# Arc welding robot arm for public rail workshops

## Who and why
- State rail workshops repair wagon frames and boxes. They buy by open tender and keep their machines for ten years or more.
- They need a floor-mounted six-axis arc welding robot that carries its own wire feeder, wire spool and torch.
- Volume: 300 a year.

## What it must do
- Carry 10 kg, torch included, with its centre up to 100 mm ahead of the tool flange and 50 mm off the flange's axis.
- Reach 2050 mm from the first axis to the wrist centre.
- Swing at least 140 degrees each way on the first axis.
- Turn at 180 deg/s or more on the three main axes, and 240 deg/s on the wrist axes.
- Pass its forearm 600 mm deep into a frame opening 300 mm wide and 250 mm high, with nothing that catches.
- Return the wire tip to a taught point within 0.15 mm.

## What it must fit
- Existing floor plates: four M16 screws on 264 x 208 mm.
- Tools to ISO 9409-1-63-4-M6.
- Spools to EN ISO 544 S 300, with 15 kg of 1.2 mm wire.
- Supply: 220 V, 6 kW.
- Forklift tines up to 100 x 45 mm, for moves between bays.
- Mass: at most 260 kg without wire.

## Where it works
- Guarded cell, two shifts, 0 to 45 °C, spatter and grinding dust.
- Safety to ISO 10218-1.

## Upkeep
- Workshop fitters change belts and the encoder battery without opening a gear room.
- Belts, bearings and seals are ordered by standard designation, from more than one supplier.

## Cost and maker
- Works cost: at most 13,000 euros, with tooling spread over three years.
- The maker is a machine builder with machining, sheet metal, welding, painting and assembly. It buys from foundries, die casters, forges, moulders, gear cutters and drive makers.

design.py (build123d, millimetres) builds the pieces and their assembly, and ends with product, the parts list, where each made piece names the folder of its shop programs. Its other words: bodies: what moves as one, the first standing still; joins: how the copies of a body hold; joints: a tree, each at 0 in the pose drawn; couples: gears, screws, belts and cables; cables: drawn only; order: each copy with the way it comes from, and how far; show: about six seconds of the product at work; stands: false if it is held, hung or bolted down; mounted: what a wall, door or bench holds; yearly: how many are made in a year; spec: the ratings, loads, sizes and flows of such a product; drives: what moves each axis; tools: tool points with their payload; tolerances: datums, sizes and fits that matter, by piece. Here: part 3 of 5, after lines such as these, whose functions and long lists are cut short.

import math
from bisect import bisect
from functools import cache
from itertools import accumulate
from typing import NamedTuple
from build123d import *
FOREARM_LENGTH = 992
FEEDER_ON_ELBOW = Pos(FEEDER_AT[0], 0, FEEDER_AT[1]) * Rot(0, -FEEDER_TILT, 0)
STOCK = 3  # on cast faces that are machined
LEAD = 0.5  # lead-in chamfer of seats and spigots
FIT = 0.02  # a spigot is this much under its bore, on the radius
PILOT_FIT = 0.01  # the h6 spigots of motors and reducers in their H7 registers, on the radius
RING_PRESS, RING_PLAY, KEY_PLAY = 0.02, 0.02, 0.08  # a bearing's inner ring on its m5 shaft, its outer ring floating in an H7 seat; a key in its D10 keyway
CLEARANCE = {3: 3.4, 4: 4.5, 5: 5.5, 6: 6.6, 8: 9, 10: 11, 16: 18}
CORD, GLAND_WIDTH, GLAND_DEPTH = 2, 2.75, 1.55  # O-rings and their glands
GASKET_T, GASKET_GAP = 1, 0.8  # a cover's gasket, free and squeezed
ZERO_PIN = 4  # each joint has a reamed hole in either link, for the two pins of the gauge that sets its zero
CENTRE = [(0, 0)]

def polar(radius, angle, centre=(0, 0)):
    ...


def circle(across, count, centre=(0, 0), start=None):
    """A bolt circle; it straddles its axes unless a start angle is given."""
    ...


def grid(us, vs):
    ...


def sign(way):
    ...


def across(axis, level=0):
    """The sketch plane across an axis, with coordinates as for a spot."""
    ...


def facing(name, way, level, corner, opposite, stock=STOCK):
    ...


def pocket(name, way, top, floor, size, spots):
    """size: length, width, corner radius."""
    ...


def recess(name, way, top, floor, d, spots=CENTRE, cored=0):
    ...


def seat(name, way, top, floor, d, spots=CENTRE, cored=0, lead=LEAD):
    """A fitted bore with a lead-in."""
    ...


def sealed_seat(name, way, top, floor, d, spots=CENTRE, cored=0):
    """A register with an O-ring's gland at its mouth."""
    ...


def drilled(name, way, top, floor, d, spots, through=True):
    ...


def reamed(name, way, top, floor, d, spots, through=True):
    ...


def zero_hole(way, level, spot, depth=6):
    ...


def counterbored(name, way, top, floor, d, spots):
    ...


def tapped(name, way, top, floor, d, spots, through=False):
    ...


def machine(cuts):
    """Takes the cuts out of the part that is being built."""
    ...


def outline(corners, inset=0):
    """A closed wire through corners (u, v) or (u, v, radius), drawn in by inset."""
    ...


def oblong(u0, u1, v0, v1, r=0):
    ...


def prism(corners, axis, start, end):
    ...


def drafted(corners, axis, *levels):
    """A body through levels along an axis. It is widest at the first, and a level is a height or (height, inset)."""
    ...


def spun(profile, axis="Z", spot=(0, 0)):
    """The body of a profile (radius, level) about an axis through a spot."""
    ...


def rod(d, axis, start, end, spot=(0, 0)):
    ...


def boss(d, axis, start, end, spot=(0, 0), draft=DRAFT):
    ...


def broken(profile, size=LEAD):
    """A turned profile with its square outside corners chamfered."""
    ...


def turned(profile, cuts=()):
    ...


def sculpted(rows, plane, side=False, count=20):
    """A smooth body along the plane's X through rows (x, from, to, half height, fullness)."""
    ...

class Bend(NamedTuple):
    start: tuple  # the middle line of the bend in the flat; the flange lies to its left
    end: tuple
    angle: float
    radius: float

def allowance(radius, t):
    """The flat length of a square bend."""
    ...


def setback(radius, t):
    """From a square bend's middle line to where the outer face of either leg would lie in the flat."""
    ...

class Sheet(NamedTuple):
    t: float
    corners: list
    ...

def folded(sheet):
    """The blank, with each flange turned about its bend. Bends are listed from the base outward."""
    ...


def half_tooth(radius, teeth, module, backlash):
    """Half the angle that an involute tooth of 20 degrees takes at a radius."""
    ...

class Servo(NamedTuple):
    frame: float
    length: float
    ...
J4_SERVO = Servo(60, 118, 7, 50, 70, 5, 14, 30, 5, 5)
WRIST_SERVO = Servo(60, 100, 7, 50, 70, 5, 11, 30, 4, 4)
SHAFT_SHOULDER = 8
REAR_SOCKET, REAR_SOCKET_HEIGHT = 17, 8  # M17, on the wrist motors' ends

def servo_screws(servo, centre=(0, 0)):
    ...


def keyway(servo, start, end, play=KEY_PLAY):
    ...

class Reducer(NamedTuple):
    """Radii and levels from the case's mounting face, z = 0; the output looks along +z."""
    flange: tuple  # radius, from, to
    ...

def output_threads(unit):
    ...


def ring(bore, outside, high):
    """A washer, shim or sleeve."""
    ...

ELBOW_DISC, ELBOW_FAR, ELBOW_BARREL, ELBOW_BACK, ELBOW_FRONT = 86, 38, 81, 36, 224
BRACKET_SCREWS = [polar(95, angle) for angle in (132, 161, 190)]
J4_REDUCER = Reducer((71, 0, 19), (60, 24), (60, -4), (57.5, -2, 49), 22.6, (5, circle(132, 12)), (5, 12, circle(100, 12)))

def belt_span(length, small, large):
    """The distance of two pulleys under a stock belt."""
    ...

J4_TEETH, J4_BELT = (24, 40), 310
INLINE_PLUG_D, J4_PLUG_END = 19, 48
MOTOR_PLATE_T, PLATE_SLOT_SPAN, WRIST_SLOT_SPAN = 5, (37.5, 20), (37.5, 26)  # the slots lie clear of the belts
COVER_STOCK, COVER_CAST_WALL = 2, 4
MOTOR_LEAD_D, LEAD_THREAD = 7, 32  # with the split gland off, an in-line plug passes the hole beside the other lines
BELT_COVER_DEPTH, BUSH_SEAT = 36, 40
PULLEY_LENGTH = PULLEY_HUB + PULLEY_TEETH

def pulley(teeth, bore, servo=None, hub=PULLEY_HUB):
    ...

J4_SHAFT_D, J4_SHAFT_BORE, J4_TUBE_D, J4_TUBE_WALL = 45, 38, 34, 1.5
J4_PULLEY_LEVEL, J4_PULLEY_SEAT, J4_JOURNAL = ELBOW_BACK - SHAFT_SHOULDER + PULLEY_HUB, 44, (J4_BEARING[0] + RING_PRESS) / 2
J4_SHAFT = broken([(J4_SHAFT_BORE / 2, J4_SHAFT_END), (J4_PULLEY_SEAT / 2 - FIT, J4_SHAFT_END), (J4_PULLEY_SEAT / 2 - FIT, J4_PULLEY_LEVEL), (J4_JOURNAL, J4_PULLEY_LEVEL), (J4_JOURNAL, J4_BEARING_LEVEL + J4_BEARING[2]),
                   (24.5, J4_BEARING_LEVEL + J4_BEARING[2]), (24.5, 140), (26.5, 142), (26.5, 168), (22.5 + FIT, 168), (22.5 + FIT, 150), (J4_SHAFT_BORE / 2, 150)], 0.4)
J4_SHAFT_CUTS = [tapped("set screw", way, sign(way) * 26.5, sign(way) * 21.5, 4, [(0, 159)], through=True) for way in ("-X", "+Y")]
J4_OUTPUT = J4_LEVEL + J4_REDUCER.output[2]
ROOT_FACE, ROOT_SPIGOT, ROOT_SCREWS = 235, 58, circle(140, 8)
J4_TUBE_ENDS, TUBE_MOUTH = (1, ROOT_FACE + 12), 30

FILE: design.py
J4_FLANGE = broken([(J4_TUBE_D / 2 + 0.05, J4_OUTPUT), (J4_REDUCER.output[0], J4_OUTPUT), (J4_REDUCER.output[0], ELBOW_FRONT + 1), (ELBOW_BARREL, ELBOW_FRONT + 1), (ELBOW_BARREL, ROOT_FACE),
                    (ROOT_SPIGOT - FIT, ROOT_FACE), (ROOT_SPIGOT - FIT, ROOT_FACE + 4), (22, ROOT_FACE + 4), (22, J4_TUBE_ENDS[1] + 5), (TUBE_MOUTH / 2 + 3, J4_TUBE_ENDS[1] + 5),
                    (TUBE_MOUTH / 2 + 0.8, J4_TUBE_ENDS[1] + 3.5), (TUBE_MOUTH / 2, J4_TUBE_ENDS[1] + 1.5), (TUBE_MOUTH / 2, J4_TUBE_ENDS[1]), (J4_TUBE_D / 2 + 0.05, J4_TUBE_ENDS[1])])
BUSH_LEVEL = ELBOW_BACK - GASKET_GAP - BELT_COVER_DEPTH
TUBE_BUSH = broken([(TUBE_MOUTH / 2 + 4, BUSH_LEVEL - 5), (24, BUSH_LEVEL - 5), (24, BUSH_LEVEL), (BUSH_SEAT / 2 + 0.04, BUSH_LEVEL), (BUSH_SEAT / 2 + 0.04, 12), (J4_TUBE_D / 2 + 0.15, 12),
                    (J4_TUBE_D / 2 + 0.15, 0), (TUBE_MOUTH / 2, 0), (TUBE_MOUTH / 2, BUSH_LEVEL - 1), (TUBE_MOUTH / 2 + 1.2, BUSH_LEVEL - 3.6)], 0.4)
J4_FLANGE_CUTS = [drilled("output screws", "+Z", ROOT_FACE + 4, J4_OUTPUT, CLEARANCE[5], J4_REDUCER.output_screws[2]), counterbored("heads", "+Z", ROOT_FACE + 4, ROOT_FACE - 2, 9.5, J4_REDUCER.output_screws[2]),
                  tapped("forearm screws", "+Z", ROOT_FACE, ELBOW_FRONT + 1, 6, ROOT_SCREWS, through=True)]


def motor_plate_sheet(along):
    """The slots lie along the belt: 0 for u, on the wrist motors, whose plates have an eye for a spring balance; 1 for v."""
    (u, v), slide = PLATE_SLOT_SPAN if along else WRIST_SLOT_SPAN, (1.5 * (1 - along), 1.5 * along)
    slots = [oblong(a - 2.25 - slide[0], a + 2.25 + slide[0], b - 2.25 - slide[1], b + 2.25 + slide[1], 2.25) for a, b in grid((-u, u), (-v, v))]
    wide = u + 6 + slide[0]
    return Sheet(MOTOR_PLATE_T, oblong(-wide, wide, -31, 31, 5), (30, 0), holes=[(48, CENTRE)] + ([] if along else [(5, grid((-u, u), (0,)))]), windows=slots,
                 cuts=[seat("motor's register", "+Z", MOTOR_PLATE_T, 0, J4_SERVO.spigot, cored=48, lead=0), tapped("motor screws", "+Z", MOTOR_PLATE_T, 0, 5, servo_screws(J4_SERVO), True)])


def make_j4_motor_plate():
    return folded(motor_plate_sheet(1))


def make_wrist_motor_plate():
    return folded(motor_plate_sheet(0))


def make_j4_motor_pulley():
    return pulley(J4_TEETH[0], J4_SERVO.shaft + 2 * FIT, J4_SERVO)


def make_j4_pulley():
    return pulley(J4_TEETH[1], J4_PULLEY_SEAT)


def make_j4_shaft():
    return turned(J4_SHAFT, J4_SHAFT_CUTS)


def make_j4_flange():
    return turned(J4_FLANGE, J4_FLANGE_CUTS)


def make_j4_tube():
    return turned(oblong(J4_TUBE_D / 2 - J4_TUBE_WALL, J4_TUBE_D / 2, *J4_TUBE_ENDS))


def make_tube_bush():
    return turned(TUBE_BUSH)


def make_j4_plug():
    # A straight plug, from the foot of its socket; it goes in through the junction box's window
    r = INLINE_PLUG_D / 2
    return turned(broken([(REAR_SOCKET / 2, 1), (r, 1), (r, J4_PLUG_END - 10), (6, J4_PLUG_END - 6), (6, J4_PLUG_END), (0, J4_PLUG_END), (0, REAR_SOCKET_HEIGHT), (REAR_SOCKET / 2, REAR_SOCKET_HEIGHT)], 0.3))


def make_j4_input():
    """The reducer's hollow wave generator."""
    return turned(broken(oblong(18, 22.5, 150, J4_OUTPUT - 3)))


# ================================================================== wire feeder, from the front edge of its shelf; z = 0 is the shelf's top
FEEDER_LENGTH, FEEDER_HEIGHT, FEEDER_NEAR, FEEDER_FAR = 195, 236, -118, 46
HOOD_T, HOOD_RADIUS, HOOD_LIP, END_T, END_RADIUS = 1.5, 12, 42, 3, 3
SHELF_T, SHELF_LENGTH, SHELF_RIM = 3, 228, 18
LOUVRE, LOUVRE_PITCH, LOUVRE_BANKS, LOUVRE_LOW = (48, 12, 5), 21, (-54, -138), 99
HOOD_SCREWS = grid((-13, 13 - FEEDER_LENGTH), (128,))
LIP_SCREWS = grid((-13, 13 - FEEDER_LENGTH), (FEEDER_HEIGHT - HOOD_LIP + 8,))
PANEL_SCREWS = grid((-13, 13 - FEEDER_LENGTH), (40, 170))
END_SCREWS = grid((-16, 16 - FEEDER_LENGTH), (-88, 16))
SHELF_SCREWS = grid((-45, -145), (-22, 14))
FEED_SCREWS = grid((-65, -125), (-96, -62))
WIRE_HEIGHT, LEAD_HOLE = 94, (-40, 134)
GROMMET_AT, GROMMET_HOLE, HOSE_HOLE = (-88, 81), 9, 15
FEEDER_BRACKET_T, FEEDER_BRACKET_RADIUS = 6, 8


def on_feeder(spot):
    place = (FEEDER_ON_ELBOW.inverse() * Pos(spot[0], 0, spot[1])).position
    return (place.X, place.Z)


def feeder_bracket_sheet():
    """Drawn from the near side: u is x, v is z."""
    fold = -SHELF_T - setback(FEEDER_BRACKET_RADIUS, FEEDER_BRACKET_T)
    hug = [(*on_feeder(polar(78, angle)), r) for angle, r in ((205, 4), (180, 60), (150, 60), (122, 4))]
    corners = [(-166, fold + 72, 6), (-166, -26, 10), (-130, -108, 30), (*on_feeder(polar(112, 205)), 10), *hug, (-26, -24, 8), (-26, fold + 72, 6)]
    return Sheet(FEEDER_BRACKET_T, corners, (-90, -60), [Bend((-166, fold), (-26, fold), 90, FEEDER_BRACKET_RADIUS)], [(CLEARANCE[8], [on_feeder(s) for s in BRACKET_SCREWS])],
                 cuts=[tapped("shelf screws", "+Y", -SHELF_T, -SHELF_T - FEEDER_BRACKET_T, 6, [(x, ELBOW_FAR + FEEDER_BRACKET_T - y) for x, y in SHELF_SCREWS], True)])


def shelf_sheet():
    """A tray, drawn with its underside on z = 0."""
    back = setback(SHELF_T, SHELF_T)
    near, far, leg = FEEDER_NEAR - SHELF_T + back, FEEDER_FAR + SHELF_T - back, SHELF_RIM + SHELF_T - back
    row = [(-10 - 13 * k, near - leg + 5.5) for k in range(17)]
    return Sheet(SHELF_T, oblong(-SHELF_LENGTH, 0, near - leg, far + leg, 2), (-100, -40),
                 [Bend((0, near), (-SHELF_LENGTH, near), 90, SHELF_T), Bend((-SHELF_LENGTH, far), (0, far), 90, SHELF_T)],
                 [(5, row), (CLEARANCE[6], SHELF_SCREWS + FEED_SCREWS), (7, grid((-204,), (-58, -4)))], [oblong(-182, -144, -46, -40, 3)],
                 [tapped("end plate screws", "+Z", SHELF_T, 0, 3, END_SCREWS, True)])


def end_sheet(hand):
    """An end plate with its outer face on z = 0: u is hand * y, v is z. Its foot and tabs turn inward."""
    back, y0, y1, top = setback(END_RADIUS, END_T), FEEDER_NEAR + HOOD_T, FEEDER_FAR - HOOD_T, FEEDER_HEIGHT - HOOD_T - 0.5
    near, far, foot, tab, relief = y0 + back, y1 - back, back, 22 - back, allowance(END_RADIUS, END_T) / 2 + 1
    (near_low, near_high), far_low, far_high = (HOOD_SCREWS[0][1] + step for step in (-15, 15)), 28, LIP_SCREWS[0][1] + 10
    corners = [(near + relief, foot - 26 + back, 3), (far - relief, foot - 26 + back, 3), (far - relief, far_low), (far + tab, far_low, 3), (far + tab, far_high, 3), (far - relief, far_high),
               (far - relief, far_high + 3), (y1, far_high + 3), (y1, top, HOOD_RADIUS), (y0, top, HOOD_RADIUS), (y0, near_high + 3), (near + relief, near_high + 3), (near + relief, near_high),
               (near - tab, near_high, 3), (near - tab, near_low, 3), (near + relief, near_low), (near + relief, near_low - 3), (y0, near_low - 3), (y0, 8), (near + relief, 8)]
    turn = lambda spots: [(hand * s[0], *s[1:]) for s in spots]
    bends = [Bend(*turn(ends)[::hand], 90, END_RADIUS) for ends in ([(near, near_low), (near, near_high)], [(far, far_high), (far, far_low)], [(far - relief, foot), (near + relief, foot)])]
    depth = -HOOD_SCREWS[0][0]
    front = hand < 0
    holes = [(CLEARANCE[3], turn([(y, foot + back + END_SCREWS[0][0]) for x, y in END_SCREWS[:2]]))]
    holes += [(11, turn([(-88, 198), (-40, 198), (-88, LEAD_HOLE[1])])), (HOSE_HOLE, turn([LEAD_HOLE])), (GROMMET_HOLE, turn([(GROMMET_AT[0] + 24 * k, GROMMET_AT[1]) for k in range(3)]))] if front else [(16, turn([(0, WIRE_HEIGHT)]))]
    ways = ("-X", "+X")[::hand]
    cuts = [tapped("hood screw", ways[0], hand * y0, hand * (y0 + END_T), 3, [(HOOD_SCREWS[0][1], depth)], True),
            tapped("panel and lip screws", ways[1], hand * y1, hand * (y1 - END_T), 3, [(z, depth) for x, z in PANEL_SCREWS[:2] + LIP_SCREWS[:1]], True)]
    return Sheet(END_T, turn(corners), (-hand * 70, 165), bends, holes, [turn(oblong(-18, 30, 40, 166, 3))] if front else [], cuts)


def hood_sheet():
    """The near side lies on z = 0 with its outer face up: u is x, v is z."""
    back = setback(HOOD_RADIUS, HOOD_T)
    first = FEEDER_HEIGHT - back
    second = first + FEEDER_FAR - FEEDER_NEAR - 2 * back
    end = second + HOOD_LIP - back
    return Sheet(HOOD_T, oblong(-FEEDER_LENGTH, 0, SHELF_RIM + 1, end), (-100, 40), [Bend((-FEEDER_LENGTH, v), (0, v), -90, HOOD_RADIUS) for v in (first, second)],
                 [(CLEARANCE[3], HOOD_SCREWS + [(x, end - 8) for x, z in LIP_SCREWS])])


LOUVRES = [(x, LOUVRE_LOW + LOUVRE_PITCH * k) for x in LOUVRE_BANKS for k in range(4)]
FAR_PANEL = Sheet(HOOD_T, oblong(-FEEDER_LENGTH, 0, SHELF_RIM + 1, FEEDER_HEIGHT - HOOD_LIP - 1, 2), (-100, 80), holes=[(CLEARANCE[3], PANEL_SCREWS)])


def louvre_hood(level):
    """A louvre's hood on a face at a level: open toward -y, and falling to its other three sides."""
    length, width, high = LOUVRE
    low = [(-length / 2, -width / 2, level), (length / 2, -width / 2, level), (length / 2, width / 2, level), (-length / 2, width / 2, level)]
    ridge = [(-length / 2 + high, -width / 2, level + high), (length / 2 - high, -width / 2, level + high)]
    sides = [low, [low[0], low[1], ridge[1], ridge[0]], [low[3], low[2], ridge[1], ridge[0]], [low[0], low[3], ridge[0]], [low[1], low[2], ridge[1]]]
    return Solid(Shell([Face(Wire.make_polygon(corners)) for corners in sides])).fix()


def make_feeder_hood():
    length, width, high = LOUVRE
    with BuildPart() as hood:
        add(folded(hood_sheet()))
        with Locations(*LOUVRES):
            add(louvre_hood(HOOD_T))
            add(louvre_hood(0), mode=Mode.SUBTRACT)
    return hood.part


def make_feeder_bracket():
    return folded(feeder_bracket_sheet())


def make_feeder_shelf():
    return folded(shelf_sheet())


def make_feeder_front():
    return folded(end_sheet(-1))


def make_feeder_back():
    return folded(end_sheet(1))


def make_feeder_panel():
    return folded(FAR_PANEL)


def grommet(hole, bore):
    r = hole / 2
    return turned([(bore / 2, -1.5), (r + 1.5, -1.5, 1), (r + 1.5, 0), (r, 0), (r, END_T), (r + 0.7, END_T), (r - 0.5, END_T + 2.5), (bore / 2, END_T + 2.5)])


FEED_UNIT_CUTS = [tapped("foot screws", "-Z", 0, 12, 6, FEED_SCREWS)]


def make_feed_unit():
    # Four-roll wire drive with its gearmotor, pressure knobs, guides, gas valve and insulating foot
    with BuildPart() as unit:
        add(prism(oblong(-137, -53, -106, -52, 5), "Z", 0, WIRE_HEIGHT - 51))
        add(rod(64, "Y", -108, -46, (-95, WIRE_HEIGHT - 21)))
        add(prism(oblong(-135, -55, WIRE_HEIGHT - 59, WIRE_HEIGHT + 23, 10), "Y", -48, -22))
        add(prism(oblong(-158, -32, WIRE_HEIGHT - 43, WIRE_HEIGHT + 45, 6), "Y", -22, -8))
        for x in (-117, -73):
            for z in (WIRE_HEIGHT - 15.5, WIRE_HEIGHT + 15.5):
                add(rod(30, "Y", -8, 7, (x, z)))
                add(rod(10, "Y", 7, 12, (x, z)))
        for x in (-148, -42):
            add(prism(oblong(x - 10, x + 10, WIRE_HEIGHT - 13, WIRE_HEIGHT + 39, 3), "Y", -8, 12))
            add(rod(18, "Z", WIRE_HEIGHT + 39, WIRE_HEIGHT + 77, (x, 0)))
        add(rod(10, "X", -176, -158, (0, WIRE_HEIGHT)))
        add(rod(24, "X", -32, -14, (0, WIRE_HEIGHT)))
        add(rod(3, "X", -176, -14, (0, WIRE_HEIGHT)), mode=Mode.SUBTRACT)
        machine(FEED_UNIT_CUTS)
    return unit.part


# ================================================================== forearm, along x on the fourth axis
LYING = Plane((0, 0, 0), x_dir=(1, 0, 0), z_dir=(0, -1, 0))
FORK_SIDE, FORK_GAP, EYE_RADIUS = 70, 49, 56
EYE = (FOREARM_LENGTH, 0)
NECK = [(262, -79, 79, 79, 2), (297, -68, 68, 68, 2), (345, -59, 58, 58, 2.2), (410, -59, 55, 56, 2.4), (480, -62, 59, 58, 2.5), (545, -66, 64, 62, 2.6),
        (585, -76, 68, 66, 2.7), (618, -86, 70, 67, 2.8), (650, -84, 69, 67, 3), (680, -64, 66, 66, 3.3), (712, -24, 62, 64, 3.6)]
NECK_ROOM = [(250, -52, 52, 52, 2), (297, -54, 54, 54, 2), (345, -52, 51, 51, 2.2), (410, -52, 48, 49, 2.4), (480, -55, 52, 51, 2.5), (545, -59, 57, 53, 2.6), (590, -68, 60, 50, 2.7), (628, -76, 60, 46, 2.8)]
HEAD_OUTLINE = [(596, -53, 6), (660, -44, 150), (706, -27, 200), (800, -20, 500), (930, -22, 30), (966, -EYE_RADIUS, 40), (FOREARM_LENGTH + EYE_RADIUS, -EYE_RADIUS, 55), (FOREARM_LENGTH + EYE_RADIUS, 53, 53),
                (840, 71, 900), (627, 78, 18), (603, 40, 60)]
MOTOR_ROOM, MOTOR_HEIGHT, MOTOR_WALL = (638, 780, 2, 66), 34, 58
WRIST_TEETH, J5_BELT, J6_BELT = 18, 590, 730
wrist_motor_at = lambda length: (FOREARM_LENGTH - math.sqrt(belt_span(length, WRIST_TEETH, WRIST_TEETH) ** 2 - MOTOR_HEIGHT ** 2), MOTOR_HEIGHT)
WRIST_MOTORS = {"-Y": wrist_motor_at(J5_BELT), "+Y": wrist_motor_at(J6_BELT)}
wrist_plate_screws = lambda way: [(WRIST_MOTORS[way][0] + u, MOTOR_HEIGHT + v) for u, v in grid(*((-span, span) for span in WRIST_SLOT_SPAN))]
SIDE_COVER_SCREWS = [(604, -44), (698, -23), (800, -14.5), polar(50.5, -100, EYE), polar(50.5, -8, EYE), (930, 56), (810, 65), (690, 69.5), (611, 30)]
# The wrist turns in a ball bearing in each eye. Levels are measured from the middle of the forearm
NEAR_BEARING, FAR_BEARING, FAR_BEARING_LEVEL = (60, 78, 10), (70, 90, 10), 57  # 6812 and 6814
J5_COVER_FACE, J5_COVER_SCREWS = 66, circle(85, 12)
ROOT_SEAT, ROOT_RECESS, ROOT_RECESS_END = 252, 17, 306
FOREARM_PAD, FOREARM_PAD_TOP, ROOT_PAD = 323, 74, oblong(256, 282, -85, -60, 3)
PAD_FEED = [(FOREARM_PAD - 47, 56), (FOREARM_PAD - 13, 46, 30), (FOREARM_PAD + 3, 46, 20), (FOREARM_PAD + 27, 56)]  # thickens the neck's roof inside, so that the root feeds the pad
# Each motor's plug stands in a window of the far wall, under that side's cover. Its lead leaves by a bush in this wall, whose hole passes the lead's in-line plug
PLUG_WINDOW, LEAD_BUSH_AT, LEAD_BUSH_HOLE, LEAD_BUSH_LENGTH = 40, (652, -15), INLINE_PLUG_D + 3, 8
CORE_HOLE, CORE_HOLE_AT = 32, (0, 30)  # between neck and motor room; a rubber plug shuts it
FORK_ZERO = (57, (FOREARM_LENGTH, 62))  # level and spot of the zero hole on the far eye, which a cap keeps clean


def root_recesses(way):
    """The two screw recesses that open toward one side."""
    far, near = polar(70, 22.5)
    return pocket("screw recesses", way, sign(way) * ELBOW_BARREL, sign(way) * (far - 6.5), (ROOT_RECESS_END - ROOT_SEAT, ROOT_RECESS, 3.4), grid(((ROOT_SEAT + ROOT_RECESS_END) / 2,), (-near, near)))


def fork_side_cuts(way):
    s = sign(way)
    return [facing("cover's face", way, s * FORK_SIDE, (590, -62), (FOREARM_LENGTH + 60, 82)),
            pocket("motor plate's face", way, s * FORK_SIDE, s * MOTOR_WALL, (96, 64, 5), [WRIST_MOTORS[way]]),
            pocket("way for the motor", way, s * MOTOR_WALL, s * (FORK_GAP - 5), (65, 62, 6), [WRIST_MOTORS[way]]),
            recess("window for the other motor's plug", way, s * (MOTOR_WALL + STOCK), s * (FORK_GAP - 5), PLUG_WINDOW, [WRIST_MOTORS["-Y" if s > 0 else "+Y"]]),
            recess("lead's hole", way, s * FORK_SIDE, s * (FORK_GAP - 7), LEAD_BUSH_HOLE, [LEAD_BUSH_AT]),
            tapped("motor plate screws", way, s * MOTOR_WALL, s * (MOTOR_WALL - 9), 4, wrist_plate_screws(way)),
            tapped("cover screws", way, s * FORK_SIDE, s * (FORK_SIDE - 9), 3, SIDE_COVER_SCREWS), root_recesses(way)]


FOREARM_CUTS = [
    *fork_side_cuts("-Y"),
    recess("room for the J5 cover's flange", "-Y", -FORK_SIDE, -J5_COVER_FACE, 92, [EYE], cored=60),
    seat("near bearing's seat", "-Y", -J5_COVER_FACE, -FORK_GAP + 2, NEAR_BEARING[1] + RING_PLAY, [EYE], cored=60, lead=0.3),
    tapped("J5 cover screws", "-Y", -J5_COVER_FACE, -J5_COVER_FACE + 10, 3, [(EYE[0] + u, v) for u, v in J5_COVER_SCREWS]),
    *fork_side_cuts("+Y"),
    seat("far bearing's seat", "+Y", FORK_SIDE, FAR_BEARING_LEVEL - 0.5, FAR_BEARING[1] + RING_PLAY, [EYE], cored=60),
    recess("way for the trunnion", "+Y", FAR_BEARING_LEVEL, FORK_GAP - 2, 88, [EYE], cored=60),
    root_recesses("+Z"), tapped("pad threads", "+Z", FOREARM_PAD_TOP, FOREARM_PAD_TOP - 9, 6, grid((FOREARM_PAD,), (-15, 15))), root_recesses("-Z"),
    recess("root face", "-X", ROOT_FACE - 6, ROOT_FACE, 168, cored=96),
    seat("root register", "-X", ROOT_FACE, ROOT_FACE + 5, 2 * ROOT_SPIGOT, cored=96),
    drilled("root screws", "-X", ROOT_FACE, ROOT_SEAT, CLEARANCE[6], ROOT_SCREWS),
    zero_hole("+Z", ELBOW_BARREL, (ROOT_FACE + 8, 0)),
    zero_hole("+Z", *FORK_ZERO),
]


@cache
def forearm_body():
    side = FORK_SIDE + STOCK
    with BuildPart() as body:
        add(spun([(0, ROOT_FACE - 6), (ELBOW_BARREL, ROOT_FACE - 6), (ELBOW_BARREL, 262), (72, 276), (0, 276)], "X"))
        add(drafted(oblong(ROOT_FACE - 5.5, 400, -100, 100), "Y", 0, -90, 90), mode=Mode.INTERSECT)
        add(sculpted(NECK, LYING, count=26))
        add(drafted(HEAD_OUTLINE, "Y", 0, (-side, 1.5), (side, 1.5)))
        add(drafted(oblong(FOREARM_PAD - 9, FOREARM_PAD + 9, 48, FOREARM_PAD_TOP, 2), "Y", 0, -25, 25))
        add(drafted(ROOT_PAD, "Y", 0, -16, 16))
        for s in (-1, 1):
            add(drafted([(812, -6, 6), (928, -8, 6), (928, 46, 6), (812, 56, 6)], "Y", s * side, s * (FORK_GAP + 6)), mode=Mode.SUBTRACT)
            add(drafted([(620, -30, 8), (700, -12, 100), (820, -4), (820, 54), (690, 61, 100), (630, 61, 10)], "Y", s * side, s * (MOTOR_WALL + STOCK)), mode=Mode.SUBTRACT)
            add(boss(66, "Y", s * side, s * (FORK_GAP - 1), EYE), mode=Mode.SUBTRACT)
    return body.part


BELLY_ROOM = [(604, -66, -8, 44, 2.8), (626, -78, -8, 45, 2.8), (646, -76, -8, 45, 2.8), (668, -65, -8, 44, 2.8)]
FORK_OPENING = [(612, -6), (620, -42), (657, -44), (662, -110), (FOREARM_LENGTH + 80, -110), (FOREARM_LENGTH + 80, 100), (MOTOR_ROOM[1] + 7, 100), (MOTOR_ROOM[1] + 7, -4, 14)]


@cache
def forearm_room():
    with BuildPart() as room:
        add(sculpted(NECK_ROOM, LYING, count=16))
        add(drafted(PAD_FEED, "Y", 0, (-40, -1), (40, -1)), mode=Mode.SUBTRACT)
        add(sculpted(BELLY_ROOM, LYING, count=8))
        add(boss(106, "X", 251, ROOT_FACE - 30, draft=0))
        add(drafted(FORK_OPENING, "Y", 0, (-FORK_GAP + 12, 1), (-FORK_GAP, 2), (FORK_GAP - 12, 1), (FORK_GAP, 2)))
        add(prism(oblong(*MOTOR_ROOM, 5), "Y", -FORK_GAP + 4, FORK_GAP - 4))
        add(rod(CORE_HOLE, "X", MOTOR_ROOM[0] - 20, MOTOR_ROOM[0] + 8, CORE_HOLE_AT))
    return room.part


def make_forearm():
    with BuildPart() as forearm:
        add(forearm_body())
        add(forearm_room(), mode=Mode.SUBTRACT)
        machine(FOREARM_CUTS)
    return forearm.part


def make_core_plug():
    """At its free size."""
    r = CORE_HOLE / 2
    return turned([(0, -8), (r - 0.5, -8), (r + 0.4, -6), (r + 0.4, 0), (r + 2, 0), (r + 2, 2), (0, 2)])


def make_zero_cap():
    """At its free size."""
    r = ZERO_PIN / 2 + 0.15
    return turned([(0, -5), (r - 0.5, -5), (r, -4), (r, 0.5), (3.5, 0.5), (3.5, 4.5, 1), (0, 4.5)])


def make_lead_bush():
    """At its free size."""
    return ring(MOTOR_LEAD_D, LEAD_BUSH_HOLE + 0.4, LEAD_BUSH_LENGTH)


PLUG_D, PLUG_END, PLUG_OUTLET, PLUG_OUTLET_LEVEL, PLUG_TURN = 22, -128, 16, -123, 55


def make_motor_plug():
    """A right-angle plug in its motor's coordinates, with the outlet toward -x."""
    back = -WRIST_SERVO.length
    with BuildPart() as plug:
        add(spun(broken([(0, PLUG_END), (PLUG_D / 2, PLUG_END), (PLUG_D / 2, back - 1), (REAR_SOCKET / 2, back - 1), (REAR_SOCKET / 2, back - REAR_SOCKET_HEIGHT), (0, back - REAR_SOCKET_HEIGHT)])))
        add(rod(9.6, "X", -PLUG_OUTLET, 0, (0, PLUG_OUTLET_LEVEL)))
    return plug.part


# Side covers: u is x and v is z on the near side; the far one is its mirror image.
SIDE_RIM, SIDE_HEADS = [(596, 8), (660, 19)], 6  # the rim's height at two places in x, and that of the screws' seats in its notches
SIDE_CROWN = [(608, -34, 22, 6, 2.5), (632, -36, 56, 25, 3), (660, -33, 64, 39, 3.8), (700, -18, 66, 41, 4.5), (800, -10, 62, 41, 5.5), (900, -17, 55, 41, 6), (960, -24, 48, 41, 6), (1000, -27, 36, 41, 5), (1016, -26, 20, 39, 4), (1025, -22, 2, 26, 3), (1028, -18, -6, 16, 2.5)]
SIDE_ROOM = [(616, -24, 18, 8, 2.6), (634, -29, 50, 23, 3.2), (660, -27, 59, 36.5, 4.2), (700, -13, 61, 38.5, 5), (800, -6, 58, 38.5, 6), (900, -13, 51, 38.5, 6), (960, -20, 43, 39, 6), (1000, -23, 30, 39, 5.5), (1013, -21, 15, 37, 4.5), (1019, -16, 2, 22, 3)]
EYE_ROOM = [(0, -COVER_STOCK), (46.5, -COVER_STOCK), (46.3, 3.5, 1), (41.5, 3.5, 1), (41, 14, 3), (0, 14)]  # over the reducers' covers
SIDE_WINDOW = [(624, -27, 8), (700, -14, 100), (820, -7), (930, -9, 10), (965, -47, 25), (1039, -47, 46), (1039, 47, 46), (930, 47), (820, 55), (690, 62, 100), (630, 62, 10)]
SIDE_GASKET = Sheet(GASKET_T, HEAD_OUTLINE, (612, -20), holes=[(CLEARANCE[3], SIDE_COVER_SCREWS)], windows=[SIDE_WINDOW], inset=1.5)


def make_side_gasket():
    return folded(SIDE_GASKET)


def side_cover_cuts(hand):
    spots = [(x, hand * z) for x, z in SIDE_COVER_SCREWS]
    return [facing("joint face", "-Z", 0, (592, -hand * 60), (FOREARM_LENGTH + 60, hand * 82), stock=COVER_STOCK),
            drilled("screw holes", "+Z", SIDE_HEADS, 0, CLEARANCE[3], spots), counterbored("heads", "+Z", 36, SIDE_HEADS, 6.5, spots)]


@cache
def side_cover_body(hand):
    with BuildPart() as body:
        rear, (x, high) = SIDE_RIM
        add(Solid.make_loft([across("Z", z) * outline(HEAD_OUTLINE, inset) for z, inset in ((-COVER_STOCK, 1.2), (high - 4, 1.7), (high - 1.2, 2.8), (high, 5))], ruled=True))
        add(prism([(rear[0] - 10, -10), (rear[0] - 10, rear[1]), rear, (x, high + 0.5), (2 * x, high + 0.5), (2 * x, -10)], "Y", -100, 100), mode=Mode.INTERSECT)
        add(sculpted(SIDE_CROWN, Plane.XY, side=True, count=30))
    return body.part if hand > 0 else body.part.mirror(Plane.XZ)


@cache
def side_cover_room(hand):
    room = sculpted(SIDE_ROOM, Plane.XY.offset(-COVER_STOCK), side=True, count=26) + spun(EYE_ROOM, "Z", EYE)
    return room if hand > 0 else room.mirror(Plane.XZ)


def side_cover(hand):
    with BuildPart() as cover:
        add(side_cover_body(hand))
        add(side_cover_room(hand), mode=Mode.SUBTRACT)
        machine(side_cover_cuts(hand))
    return cover.part


def make_near_cover():
    return side_cover(1)


def make_far_cover():
    return side_cover(-1)


# Each wrist reducer is shut by a cover. Its wave generator runs in a bearing there, and in a pilot bearing on the output side. Levels are from the middle of the forearm
INPUT_BEARING, PILOT_BEARING = (12, 21, 5), (5, 11, 5)  # 6801 and 685
COVER_LID, INPUT_BEARING_LEVEL, WRIST_BELT_LEVEL = 83, 80.5, 87
MOTOR_PULLEY_HUB = WRIST_BELT_LEVEL - MOTOR_WALL - SHAFT_SHOULDER
COVER_BOSS = [(14, COVER_LID), (14, WRIST_BELT_LEVEL - 0.5), (9.3, WRIST_BELT_LEVEL - 0.5), (9.3, INPUT_BEARING_LEVEL + INPUT_BEARING[2]), ((INPUT_BEARING[1] + RING_PLAY) / 2, INPUT_BEARING_LEVEL + INPUT_BEARING[2])]
PILOT_SEAT, PILOT_PRESS = (PILOT_BEARING[1] + RING_PLAY) / 2, 0.006  # on a k5 journal
INPUT_KEY, INPUT_KEY_AT, INPUT_KEY_FLOOR = (4, 12, 4), WRIST_BELT_LEVEL + PULLEY_LENGTH / 2, WRIST_SERVO.shaft / 2 - 2.5  # DIN 6885


def make_wrist_motor_pulley():
    return pulley(WRIST_TEETH, WRIST_SERVO.shaft + 2 * FIT, WRIST_SERVO, MOTOR_PULLEY_HUB)


def make_wrist_pulley():
    return pulley(WRIST_TEETH, WRIST_SERVO.shaft + 2 * FIT, WRIST_SERVO)


def wave_generator(cam, pilot):
    """A small reducer's cam and keyed input shaft. cam: radius, from, to. pilot: the level of its pilot bearing."""
    (big, low, high), r, end, neck = cam, WRIST_SERVO.shaft / 2, WRIST_BELT_LEVEL + PULLEY_LENGTH, pilot + PILOT_BEARING[2]
    tip, journal = (PILOT_BEARING[0] + PILOT_PRESS) / 2, (INPUT_BEARING[0] + RING_PRESS / 2) / 2
    with BuildPart() as shaft:
        add(spun(broken([(0, pilot), (tip, pilot), (tip, neck), (3.3, neck), (3.3, neck + 2), (6, neck + 2), (6, low), (big, low), (big, high), (7.2, high), (7.2, INPUT_BEARING_LEVEL), (journal, INPUT_BEARING_LEVEL),
                         (journal, WRIST_BELT_LEVEL), (r, WRIST_BELT_LEVEL), (r, end), (0, end)], 0.3)))
        machine([pocket("keyway", "+X", r, INPUT_KEY_FLOOR, (*INPUT_KEY[:2], 1.9), [(0, INPUT_KEY_AT)])])
    return shaft.part


# J5 has a cup-type strain wave gear set of size 20. Its cup is screwed to the wrist through the near trunnion, and its circular spline to the cover
CUP_D, CUP_LENGTH, CUP_BOSS, CUP_SCREWS = 50.4, 21.5, (32, 3), circle(24, 8)
SPLINE_D, SPLINE_WIDTH, SPLINE_SCREWS = 70, 7.5, circle(62, 12)
NEAR_TRUNNION_FROM, NEAR_TRUNNION_SPIGOT, CUP_LEVEL = 45, 54, 51
SPLINE_FACE, J5_PILOT_LEVEL, NEAR_BEARING_END = CUP_LEVEL + CUP_LENGTH, CUP_LEVEL - PILOT_BEARING[2], FORK_GAP + NEAR_BEARING[2]
NEAR_TRUNNION = broken([(4.6, NEAR_TRUNNION_FROM), (NEAR_TRUNNION_SPIGOT / 2 - FIT, NEAR_TRUNNION_FROM), (NEAR_TRUNNION_SPIGOT / 2 - FIT, FORK_GAP - 1.6), (32, FORK_GAP - 1.6), (32, FORK_GAP),
                        ((NEAR_BEARING[0] + RING_PRESS) / 2, FORK_GAP), ((NEAR_BEARING[0] + RING_PRESS) / 2, NEAR_BEARING_END), (27, NEAR_BEARING_END), (27, CUP_LEVEL + 1), (CUP_BOSS[0] / 2, CUP_LEVEL + 1),
                        (CUP_BOSS[0] / 2, CUP_LEVEL), (PILOT_SEAT, CUP_LEVEL), (PILOT_SEAT, J5_PILOT_LEVEL), (4.6, J5_PILOT_LEVEL)], 0.3)
NEAR_TRUNNION_CUTS = [drilled("screw holes", "+Z", CUP_LEVEL + 1, NEAR_TRUNNION_FROM, CLEARANCE[5], CUP_SCREWS)]
J5_COVER_FLANGE, J5_COVER_SPIGOT = J5_COVER_FACE + 4, NEAR_BEARING[1] / 2 - PILOT_FIT
J5_COVER = broken([(37, NEAR_BEARING_END), (J5_COVER_SPIGOT, NEAR_BEARING_END), (J5_COVER_SPIGOT, J5_COVER_FACE), (45.5, J5_COVER_FACE), (45.5, J5_COVER_FLANGE), (39, J5_COVER_FLANGE), (39, COVER_LID - 2), (37, COVER_LID),
                   *COVER_BOSS, (COVER_BOSS[-1][0], SPLINE_FACE + 2), (27, SPLINE_FACE + 2), (27, SPLINE_FACE), (SPLINE_D / 2, SPLINE_FACE), (SPLINE_D / 2, NEAR_BEARING_END + 1)], 0.3)
J5_COVER_GROOVE = (NEAR_BEARING[1] - 2 * GLAND_DEPTH, NEAR_BEARING_END + 1.5, NEAR_BEARING_END + 1.5 + GLAND_WIDTH)  # for an O-ring: diameter, from, to

J5_COVER_CUTS = [drilled("screw holes", "-Z", J5_COVER_FACE, J5_COVER_FLANGE, CLEARANCE[3], J5_COVER_SCREWS), tapped("spline screws", "-Z", SPLINE_FACE, SPLINE_FACE + 7.5, 3, SPLINE_SCREWS)]


def grooved(profile, groove, cuts):
    with BuildPart() as piece:
        add(turned(profile, cuts))
        add(spun(oblong(groove[0] / 2, groove[0], *groove[1:])), mode=Mode.SUBTRACT)
    return piece.part


def make_near_trunnion():
    return turned(NEAR_TRUNNION, NEAR_TRUNNION_CUTS)


def make_j5_cover():
    return grooved(J5_COVER, J5_COVER_GROOVE, J5_COVER_CUTS)


def make_j5_input():
    return wave_generator((CUP_D / 2 - 0.65, SPLINE_FACE - 7, SPLINE_FACE - 0.5), J5_PILOT_LEVEL)


def make_j5_spline():
    # The teeth of spline and cup are left undrawn
    low = SPLINE_FACE - SPLINE_WIDTH
    return turned(broken(oblong(CUP_D / 2 + 0.05, SPLINE_D / 2 - PILOT_FIT, low, SPLINE_FACE), 0.3), [drilled("screw holes", "+Z", SPLINE_FACE, low, CLEARANCE[3], SPLINE_SCREWS)])


def make_j5_cup():
    r, hub, top, wall = CUP_D / 2, CUP_BOSS[0] / 2 - PILOT_FIT, CUP_LEVEL + CUP_BOSS[1], 0.6
    cup = [(8, CUP_LEVEL), (hub, CUP_LEVEL), (hub, top - 1.4), (r, top - 1.4), (r, SPLINE_FACE), (r - wall, SPLINE_FACE), (r - wall, top - 1.4 + wall), (hub, top - 1.4 + wall), (hub, top), (8, top)]
    return turned(cup, [drilled("screw holes", "+Z", top, CUP_LEVEL, CLEARANCE[5], CUP_SCREWS)])


# ================================================================== wrist, from its centre; the sixth axis points down
WRIST_SIDE, WRIST_BARREL, WRIST_HOUSING, WRIST_END = 46, 45, 47, -88
CABLE_SLOT, WRIST_DECK = (-29, 20.5), -7
J6_BEARING = (50, 80, 13)  # crossed rollers
J6_BEARING_LEVEL = WRIST_END + 9
BEARING_CAP_SCREWS, TRUNNION_SCREWS = circle(87, 8), circle(80, 12)
PINION_ROOM = 50
TOOL_FACE, TOOL_SCREWS, TOOL_PIN = -109, circle(63, 4), polar(31.5, 0)  # ISO 9409-1-63-4-M6
WRIST_BORE = 40
GEAR_ROOM_ROOF, TOP_SEAL, WRIST_PORTS, WRIST_PORT = -15, (45, 52, 4), grid((0,), (-40, -58)), 6

WRIST_CUTS = [
    recess("end face", "-Z", WRIST_END - 5, WRIST_END, 110, cored=64),
    seat("J6 bearing's seat", "-Z", WRIST_END, J6_BEARING_LEVEL + J6_BEARING[2], J6_BEARING[1], cored=64),
    recess("gear room", "-Z", J6_BEARING_LEVEL + J6_BEARING[2], GEAR_ROOM_ROOF, 76, cored=64),
    recess("way for the spindle", "-Z", GEAR_ROOM_ROOF, WRIST_DECK + 1, TOP_SEAL[0] + 1),
    seat("top seal's seat", "-Z", GEAR_ROOM_ROOF, GEAR_ROOM_ROOF + TOP_SEAL[2], TOP_SEAL[1], cored=TOP_SEAL[0], lead=0.3),
    tapped("bearing cap screws", "-Z", WRIST_END, WRIST_END + 11, 3, BEARING_CAP_SCREWS),
    recess("J5 side", "-Y", -WRIST_SIDE - 5, -WRIST_SIDE - 1, 98),
    seat("near trunnion's register", "-Y", -WRIST_SIDE - 1, -NEAR_TRUNNION_FROM, NEAR_TRUNNION_SPIGOT),
    tapped("J5 output screws", "-Y", -NEAR_TRUNNION_FROM, -NEAR_TRUNNION_FROM + 12.5, 5, CUP_SCREWS),
    recess("J6 side", "+Y", WRIST_SIDE + 5, WRIST_SIDE + 1, 98),
    *sealed_seat("far trunnion's register", "+Y", WRIST_SIDE + 1, CABLE_SLOT[1] + 6.5, PINION_ROOM),
    tapped("far trunnion screws", "+Y", WRIST_SIDE + 1, WRIST_SIDE - 6, 3, TRUNNION_SCREWS),
    tapped("grease ports", "-X", -WRIST_HOUSING, -37, WRIST_PORT, WRIST_PORTS, through=True),
    zero_hole("-X", -WRIST_HOUSING, (0, -72), 4),
    zero_hole("+Z", WRIST_BARREL, (0, 34)),
]


@cache
def wrist_body_body():
    side = WRIST_SIDE + 5
    with BuildPart() as body:
        add(spun([(0, -side), (WRIST_BARREL, -side), (WRIST_BARREL, side), (0, side)], "Y"))
        add(spun([(0, WRIST_END - 5), (WRIST_HOUSING, WRIST_END - 5), (WRIST_HOUSING, -30, 40), (40, WRIST_DECK - 1), (0, WRIST_DECK - 1)]))
        add(drafted(oblong(-side + 0.2, side - 0.2, WRIST_END - 4.8, 60), "X", 0, -50, 50), mode=Mode.INTERSECT)
        add(drafted(oblong(*CABLE_SLOT, WRIST_DECK, 70, 5), "X", 0, (-50, -2), (50, -2)), mode=Mode.SUBTRACT)
    return body.part


@cache
def wrist_room():
    return spun([(0, WRIST_END - 30), (35, WRIST_END - 30), (35, GEAR_ROOM_ROOF - STOCK, 4), (0, GEAR_ROOM_ROOF - STOCK)])


def make_wrist_body():
    with BuildPart() as wrist:
        add(wrist_body_body())
        add(wrist_room(), mode=Mode.SUBTRACT)
        machine(WRIST_CUTS)
    return wrist.part


# J6 drive on the far side of the wrist, along z from the middle of the forearm. The bevel pair runs in grease, which three lip seals and two O-rings keep in
TRUNNION_FROM, TRUNNION_FLANGE, J6_LEVEL = WRIST_SIDE + 1, 4, 54.5
FAR_JOURNAL, J6_JOURNAL = (FAR_BEARING[0] + RING_PRESS) / 2, (J6_BEARING[0] + RING_PRESS) / 2
J6_REDUCER = Reducer((31, -21.5, 0), (24.75, 2), (24, -23.5), (22, -23, 3), 7, (3, circle(56, 10)), (5, 6, circle(27, 8)))  # a flat unit of size 17, 62 x 26.5
J6_CAM, J6_OUTPUT, J6_BACK = (21, 71.5, 77.5), J6_LEVEL - J6_REDUCER.output[2], J6_LEVEL - J6_REDUCER.flange[1]
PINION_SEAL, PINION_SEAL_LEVEL = (40, 47, 4), J6_OUTPUT - 4.5
TRUNNION = broken([(22, TRUNNION_FROM - 6), (PINION_ROOM / 2 - FIT, TRUNNION_FROM - 6), (PINION_ROOM / 2 - FIT, TRUNNION_FROM), (43.5, TRUNNION_FROM), (43.5, TRUNNION_FROM + TRUNNION_FLANGE), (36.8, TRUNNION_FROM + TRUNNION_FLANGE),
                   (36.8, FAR_BEARING_LEVEL), (FAR_JOURNAL, FAR_BEARING_LEVEL), (FAR_JOURNAL, FAR_BEARING_LEVEL + FAR_BEARING[2]), (J6_REDUCER.flange[0] + 0.3, FAR_BEARING_LEVEL + FAR_BEARING[2]),
                   (J6_REDUCER.flange[0] + 0.3, J6_LEVEL), (J6_REDUCER.front[0], J6_LEVEL), (J6_REDUCER.front[0], J6_LEVEL - 2.3), (PINION_SEAL[1] / 2, J6_LEVEL - 2.3), (PINION_SEAL[1] / 2, PINION_SEAL_LEVEL), (22, PINION_SEAL_LEVEL)], 0.3)
TRUNNION_CUTS = [drilled("screw holes", "+Z", TRUNNION_FROM + TRUNNION_FLANGE, TRUNNION_FROM, CLEARANCE[3], TRUNNION_SCREWS), tapped("J6 case screws", "+Z", J6_LEVEL, J6_LEVEL - 5, 3, J6_REDUCER.case_screws[1])]
J6_COVER_HEADS, J6_GLAND = J6_BACK + 4.5, J6_LEVEL - J6_REDUCER.back[1] + GLAND_DEPTH
J6_COVER = broken([(J6_REDUCER.back[0], J6_BACK), (32, J6_BACK), (32, COVER_LID), *COVER_BOSS, (COVER_BOSS[-1][0], J6_GLAND), (J6_REDUCER.back[0], J6_GLAND)], 0.3)
J6_COVER_CUTS = [drilled("screw holes", "+Z", COVER_LID, J6_BACK, CLEARANCE[3], J6_REDUCER.case_screws[1]), counterbored("heads", "+Z", COVER_LID, J6_COVER_HEADS, 6, J6_REDUCER.case_screws[1])]
# Both gears are pressed on over fitted keys. Each backs on a shim, which is picked at assembly to leave 0.03 of backlash
BEVEL_MODULE, BEVEL_TEETH, BEVEL_WIDTH, BEVEL_BACKLASH, BEVEL_PRESS = 1.5, (30, 48), 9, 0.015, 0.03  # the backlash of each gear
SHIM_T, PINION_SHIM, WHEEL_SHIM = 0.5, (12.1, 18), (48.1, 60)  # DIN 988
BEVEL_SHAFT, BEVEL_SHAFT_END, BEVEL_BACK, WHEEL_HUB = 12, 29, 40.5, 31.5
PINION_FLANGE, J6_PILOT_LEVEL = J6_OUTPUT - 5, J6_OUTPUT - 2.5
PINION_KEY, PINION_KEY_AT, PINION_KEY_FLOOR = (4, 8, 4), (BEVEL_SHAFT_END + BEVEL_BACK) / 2, BEVEL_SHAFT / 2 - 2.5  # DIN 6885
PINION_SHAFT = broken([(0, BEVEL_SHAFT_END), (BEVEL_SHAFT / 2, BEVEL_SHAFT_END), (BEVEL_SHAFT / 2, BEVEL_BACK + SHIM_T), (PINION_SHIM[1] / 2, BEVEL_BACK + SHIM_T), (PINION_SHIM[1] / 2, PINION_FLANGE),
                       (PINION_SEAL[0] / 2, PINION_FLANGE), (PINION_SEAL[0] / 2, J6_OUTPUT), (J6_REDUCER.bore - PILOT_FIT, J6_OUTPUT), (J6_REDUCER.bore - PILOT_FIT, J6_PILOT_LEVEL + PILOT_BEARING[2]), (0, J6_PILOT_LEVEL + PILOT_BEARING[2])], 0.3)
PINION_SHAFT_CUTS = [seat("pilot bearing's seat", "+Z", J6_PILOT_LEVEL + PILOT_BEARING[2], J6_PILOT_LEVEL, 2 * PILOT_SEAT, lead=0), recess("room for the inner ring", "+Z", J6_PILOT_LEVEL, J6_PILOT_LEVEL - 1, 9.2),
                     drilled("screw holes", "+Z", J6_OUTPUT, PINION_FLANGE, CLEARANCE[5], J6_REDUCER.output_screws[2]),
                     pocket("keyway", "+X", BEVEL_SHAFT / 2, PINION_KEY_FLOOR, (*PINION_KEY[:2], 1.9), [(0, PINION_KEY_AT)])]
SPINDLE_D, J6_SEAL, LOCK_NUT = J6_BEARING[0], (55, 72, 8), (61, 70, 11)  # DIN 981 KM 10 clamps the bearing's inner ring
NUT_LEVEL = J6_BEARING_LEVEL + J6_BEARING[2]
WHEEL_SEAT, WHEEL_SEAT_ENDS, RELIEF = 48, (NUT_LEVEL + LOCK_NUT[2], -31), (47.7, NUT_LEVEL - 0.5, NUT_LEVEL + 2.5)  # relief: diameter, from, to
WHEEL_KEY, WHEEL_KEY_AT, WHEEL_KEY_FLOOR = (6, 16, 4), -43, WHEEL_SEAT / 2 - 2.4  # DIN 6885 part 3
SPINDLE = broken([(WRIST_BORE / 2, TOOL_FACE), (40 - FIT, TOOL_FACE), (40 - FIT, TOOL_FACE + 9), (J6_SEAL[0] / 2, TOOL_FACE + 9), (J6_SEAL[0] / 2, J6_BEARING_LEVEL), (J6_JOURNAL, J6_BEARING_LEVEL),
                  (J6_JOURNAL, RELIEF[1]), (SPINDLE_D / 2, RELIEF[2]), (SPINDLE_D / 2, WHEEL_SEAT_ENDS[0] - 1), ((WHEEL_SEAT + BEVEL_PRESS) / 2, WHEEL_SEAT_ENDS[0]), ((WHEEL_SEAT + BEVEL_PRESS) / 2, WHEEL_SEAT_ENDS[1]),
                  (TOP_SEAL[0] / 2, WHEEL_SEAT_ENDS[1]), (TOP_SEAL[0] / 2, WRIST_DECK - 1), (WRIST_BORE / 2, WRIST_DECK - 1)])
SPINDLE_CUTS = [tapped("tool screws", "-Z", TOOL_FACE, TOOL_FACE + 9, 6, TOOL_SCREWS, through=True), reamed("tool pin", "-Z", TOOL_FACE, TOOL_FACE + 9, 6, [TOOL_PIN]),
                pocket("keyway", "+X", WHEEL_SEAT / 2 + 0.5, WHEEL_KEY_FLOOR, (*WHEEL_KEY[:2], 2.9), [(0, WHEEL_KEY_AT)]), zero_hole("-X", -40, (0, TOOL_FACE + 4.5))]
CAP_END, CAP_BACK = TOOL_FACE + 10, WRIST_END - 0.4  # the cap stands off the wrist, so that its screws clamp the bearing
BEARING_CAP = broken([(30, J6_BEARING_LEVEL - 4), (35, J6_BEARING_LEVEL - 4), (35, J6_BEARING_LEVEL), (J6_BEARING[1] / 2 - FIT, J6_BEARING_LEVEL), (J6_BEARING[1] / 2 - FIT, CAP_BACK), (46.5, CAP_BACK), (46.5, CAP_END + 4),
                      (40, CAP_END + 4), (40, CAP_END), (J6_SEAL[1] / 2, CAP_END), (J6_SEAL[1] / 2, CAP_END + J6_SEAL[2]), (30, CAP_END + J6_SEAL[2])], 0.3)
BEARING_CAP_CUTS = [drilled("screw holes", "-Z", CAP_END + 4, CAP_BACK, CLEARANCE[3], BEARING_CAP_SCREWS)]
BEARING_CAP_GROOVE = (J6_BEARING[1] - 2 * GLAND_DEPTH, J6_BEARING_LEVEL - 3 - GLAND_WIDTH, J6_BEARING_LEVEL - 3)  # for an O-ring: diameter, from, to
BEVEL_KEY = Servo(0, 0, 0, 0, 0, 0, BEVEL_SHAFT, 0, 4, 0)


def make_trunnion():
    return turned(TRUNNION, TRUNNION_CUTS)


def make_j6_cover():
    return turned(J6_COVER, J6_COVER_CUTS)


def make_j6_input():
    return wave_generator(J6_CAM, J6_PILOT_LEVEL)


def make_j6_output():
    """The J6 reducer's output flange, with its cup."""
    (r, tail, face), bore, cup = J6_REDUCER.output, J6_REDUCER.bore, J6_CAM[0] + 0.05
    return turned(broken([(cup, tail), (r - PILOT_FIT, tail), (r - PILOT_FIT, face), (bore, face), (bore, face - 14), (cup, face - 14)], 0.3), output_threads(J6_REDUCER))


def make_pinion_shaft():
    return turned(PINION_SHAFT, PINION_SHAFT_CUTS)


def bevel_teeth(teeth, mate, phase):
    """A straight bevel gear's teeth and cone, with the apex at the origin and the gear toward +z."""
    cone, pitch = math.atan2(teeth, mate), BEVEL_MODULE * teeth / 2
    slant, virtual = pitch / math.sin(cone), teeth / math.cos(cone)
    rises = [BEVEL_MODULE * k for k in (-1.25, -0.6, 0, 0.5, 1)]
    flank = [(math.tan(cone + math.atan(rise / slant)), math.degrees(half_tooth(BEVEL_MODULE * virtual / 2 + rise, virtual, BEVEL_MODULE, BEVEL_BACKLASH)) / math.cos(cone)) for rise in rises]
    spots = [polar(r, phase + 360 * k / teeth + hand * a) for k in range(teeth) for hand in (-1, 1) for r, a in flank[::-hand]]
    ring = lambda z: Wire.make_polygon([(u * z, v * z, z) for u, v in spots])
    on_cone = lambda along, rise: (along * math.sin(cone) + rise * math.cos(cone), along * math.cos(cone) - rise * math.sin(cone))
    toe, heel = slant - BEVEL_WIDTH, slant
    rim = [on_cone(toe, -2.2), on_cone(toe, 2), on_cone(heel, 2), on_cone(heel, -3.5)]
    return Solid.make_loft([ring(rim[1][1] - 1), ring(rim[3][1] + 1)], ruled=True), rim


def bevel_gear(teeth, mate, phase, hub):
    """hub: radius of the bore, level of the front, radius of the hub, level of the back."""
    toothed, rim = bevel_teeth(teeth, mate, phase)
    bore, front, radius, back = hub
    with BuildPart() as gear:
        add(toothed)
        add(spun([(0, rim[0][1]), *rim, (0, rim[3][1])]), mode=Mode.INTERSECT)
        add(rod(2 * radius, "Z", rim[3][1] - 0.5, back))
        add(spun([(0, front), (bore, front), (bore, back - 0.3), (bore + 0.3, back), (0, back)]), mode=Mode.SUBTRACT)
    return gear.part


def make_bevel_pinion():
    with BuildPart() as pinion:
        add(bevel_gear(*BEVEL_TEETH, 0, ((BEVEL_SHAFT - BEVEL_PRESS) / 2, 20, 14, BEVEL_BACK)))
        add(keyway(BEVEL_KEY, 20, BEVEL_BACK, play=0), mode=Mode.SUBTRACT)
    return pinion.part


def make_bevel_wheel():
    back, step, (width, _, high) = -WHEEL_SEAT_ENDS[0] - SHIM_T, -WHEEL_SEAT_ENDS[1] - 1, WHEEL_KEY
    with BuildPart() as wheel:
        add(bevel_gear(*BEVEL_TEETH[::-1], 0, (WHEEL_SEAT / 2, 10, WHEEL_HUB, back)))
        add(prism(oblong(0, WHEEL_KEY_FLOOR + high + 0.2, -width / 2, width / 2), "Z", step, back), mode=Mode.SUBTRACT)
    return wheel.part


def parallel_key(width, length, high):
    with BuildPart() as key:
        with BuildSketch():
            RectangleRounded(width, length, width / 2 - 0.1)
        extrude(amount=high)
    return key.part


def make_lock_nut():
    face, outside, high = LOCK_NUT
    with BuildPart() as nut:
        add(spun([(SPINDLE_D / 2, 0), (face / 2, 0), (outside / 2, 2.6), (outside / 2, high), (SPINDLE_D / 2, high)]))
        with PolarLocations(outside / 2, 4):
            Box(5, 6, 3 * high, mode=Mode.SUBTRACT)  # slots for the spanner
    return nut.part


def slim_seal(shaft, outer, width):
    """Form G at its free sizes; it opens toward the grease, along +z."""
    r, big = shaft / 2, outer / 2 + 0.1
    return turned([(r + 0.6, 0), (big, 0), (big, width), (big - 1, width), (big - 1, 1.2), (r + 1.6, 1.2), (r + 1, width - 0.4), (r - 0.3, width - 1)])


def make_spindle():
    return grooved(SPINDLE, RELIEF, SPINDLE_CUTS)


def make_bearing_cap():
    return grooved(BEARING_CAP, BEARING_CAP_GROOVE, BEARING_CAP_CUTS)


# ================================================================== torch, along z from the wrist centre
ADAPTER_END, ADAPTER_WASHERS, SENSOR_SCREWS = -134, TOOL_FACE - 10, circle(86, 8)
WASHER = (6.4, 12, 1.6)  # ISO 7089, M6
TORCH_ADAPTER = broken([(17, TOOL_FACE + 4), (WRIST_BORE / 2 - FIT, TOOL_FACE + 4), (WRIST_BORE / 2 - FIT, TOOL_FACE), (52, TOOL_FACE), (52, ADAPTER_END), (17, ADAPTER_END)], 0.8)
TORCH_ADAPTER_CUTS = [drilled("flange screws", "-Z", ADAPTER_END, TOOL_FACE, CLEARANCE[6], TOOL_SCREWS), counterbored("heads", "-Z", ADAPTER_END, ADAPTER_WASHERS, 13, TOOL_SCREWS),
                      reamed("tool pin", "+Z", TOOL_FACE, TOOL_FACE - 8, 6, [TOOL_PIN], through=False), tapped("sensor screws", "-Z", ADAPTER_END, ADAPTER_END + 12, 4, SENSOR_SCREWS[::2])]
SENSOR_HEADS, SENSOR_END = -142, -229
# The neck plugs into the holder's brass socket, and the holder into the sensor: each on a key, against a shoulder, and clamped by set screws
HOLDER_SPIGOT, NECK_PLUG, TORCH_KEY = (32, 18), 30, (4, 2)  # diameter and length; length; width and height
SENSOR_CUTS = [drilled("screw holes", "-Z", SENSOR_HEADS, ADAPTER_END, CLEARANCE[4], SENSOR_SCREWS[::2]), recess("room for the screws", "-Z", -205, SENSOR_HEADS, 8, SENSOR_SCREWS[::2]),
               *[tapped("holder's clamp screw", way, sign(way) * 30, sign(way) * 14, 6, [(0, SENSOR_END + 11)], through=True) for way in ("-X", "+Y")]]
HOLDER_END, NECK_D, NECK_STRAIGHT, NECK_RADIUS, NECK_ANGLE, NECK_AFTER = -296, 16, 32, 90, 27, 68
NOZZLE_LENGTH, NOZZLE_LAP = 118, 14
HOLDER_CUTS = [tapped("neck's clamp screw", "+Y", 20, 6, 5, [(0, HOLDER_END + NECK_PLUG / 2)], through=True)]
CABLE_END = HOLDER_END + NECK_PLUG + 3  # the socket's floor takes the welding current from the torch cable
NECK_BEND = Pos(-NECK_RADIUS, 0, HOLDER_END - NECK_STRAIGHT)
NECK_TIP = NECK_BEND * Rot(0, NECK_ANGLE, 0) * Pos(NECK_RADIUS, 0, -NECK_AFTER)  # z points back along the neck
DIFFUSER_LENGTH, TIP_LENGTH = 72, 30


def make_torch_adapter():
    return turned(TORCH_ADAPTER, TORCH_ADAPTER_CUTS)


def torch_key(d, start, length, play=0):
    width, high = TORCH_KEY
    return prism(oblong(d / 2 - 1, d / 2 + high + 10 * play, -width / 2 - play, width / 2 + play), "Z", start, start + length)


def make_shock_sensor():
    """The collision switch with its rubber boot."""
    outside = [(49.5, ADAPTER_END), (49.5, -158), (48.5, -158.5), (48.5, -160.5), (49.5, -161), (49.5, -168), (48, -169), (48, -172), (50, -174), (50, -180), (48, -181), (48.5, -191, 4), (42, -197), (42, -201, 2),
               (30, -207), (30, -222), (29, -223), (29, SENSOR_END, 2)]
    with BuildPart() as sensor:
        add(spun([(17, ADAPTER_END), *outside, (9, SENSOR_END), (9, -170), (17, -170)]))
        for x, y in SENSOR_SCREWS[::2]:
            add(Rot(0, 0, math.degrees(math.atan2(y, x))) * prism(oblong(43, 52, -4, 4), "Z", -157, SENSOR_HEADS), mode=Mode.SUBTRACT)
        add([rod(HOLDER_SPIGOT[0] + 2 * FIT, "Z", SENSOR_END, SENSOR_END + HOLDER_SPIGOT[1] + 1), torch_key(HOLDER_SPIGOT[0], SENSOR_END, HOLDER_SPIGOT[1], FIT)], mode=Mode.SUBTRACT)
        machine(SENSOR_CUTS)
    return sensor.part


def make_neck_holder():
    r, top, socket = HOLDER_SPIGOT[0] / 2, SENSOR_END + HOLDER_SPIGOT[1], NECK_D / 2 + FIT
    with BuildPart() as holder:
        add(spun([(8.5, top), (r - LEAD, top), (r, top - LEAD), (r, SENSOR_END), (23, SENSOR_END), (23, SENSOR_END - 16), (16.5, HOLDER_END, 2), (socket + LEAD, HOLDER_END), (socket, HOLDER_END + LEAD),
                  (socket, HOLDER_END + NECK_PLUG), (3.5, HOLDER_END + NECK_PLUG), (3.5, CABLE_END), (8.5, CABLE_END)]))
        add(torch_key(2 * r, SENSOR_END, HOLDER_SPIGOT[1] - 3))
        add(torch_key(NECK_D, HOLDER_END, NECK_PLUG - 8, FIT), mode=Mode.SUBTRACT)
        machine(HOLDER_CUTS)
    return holder.part
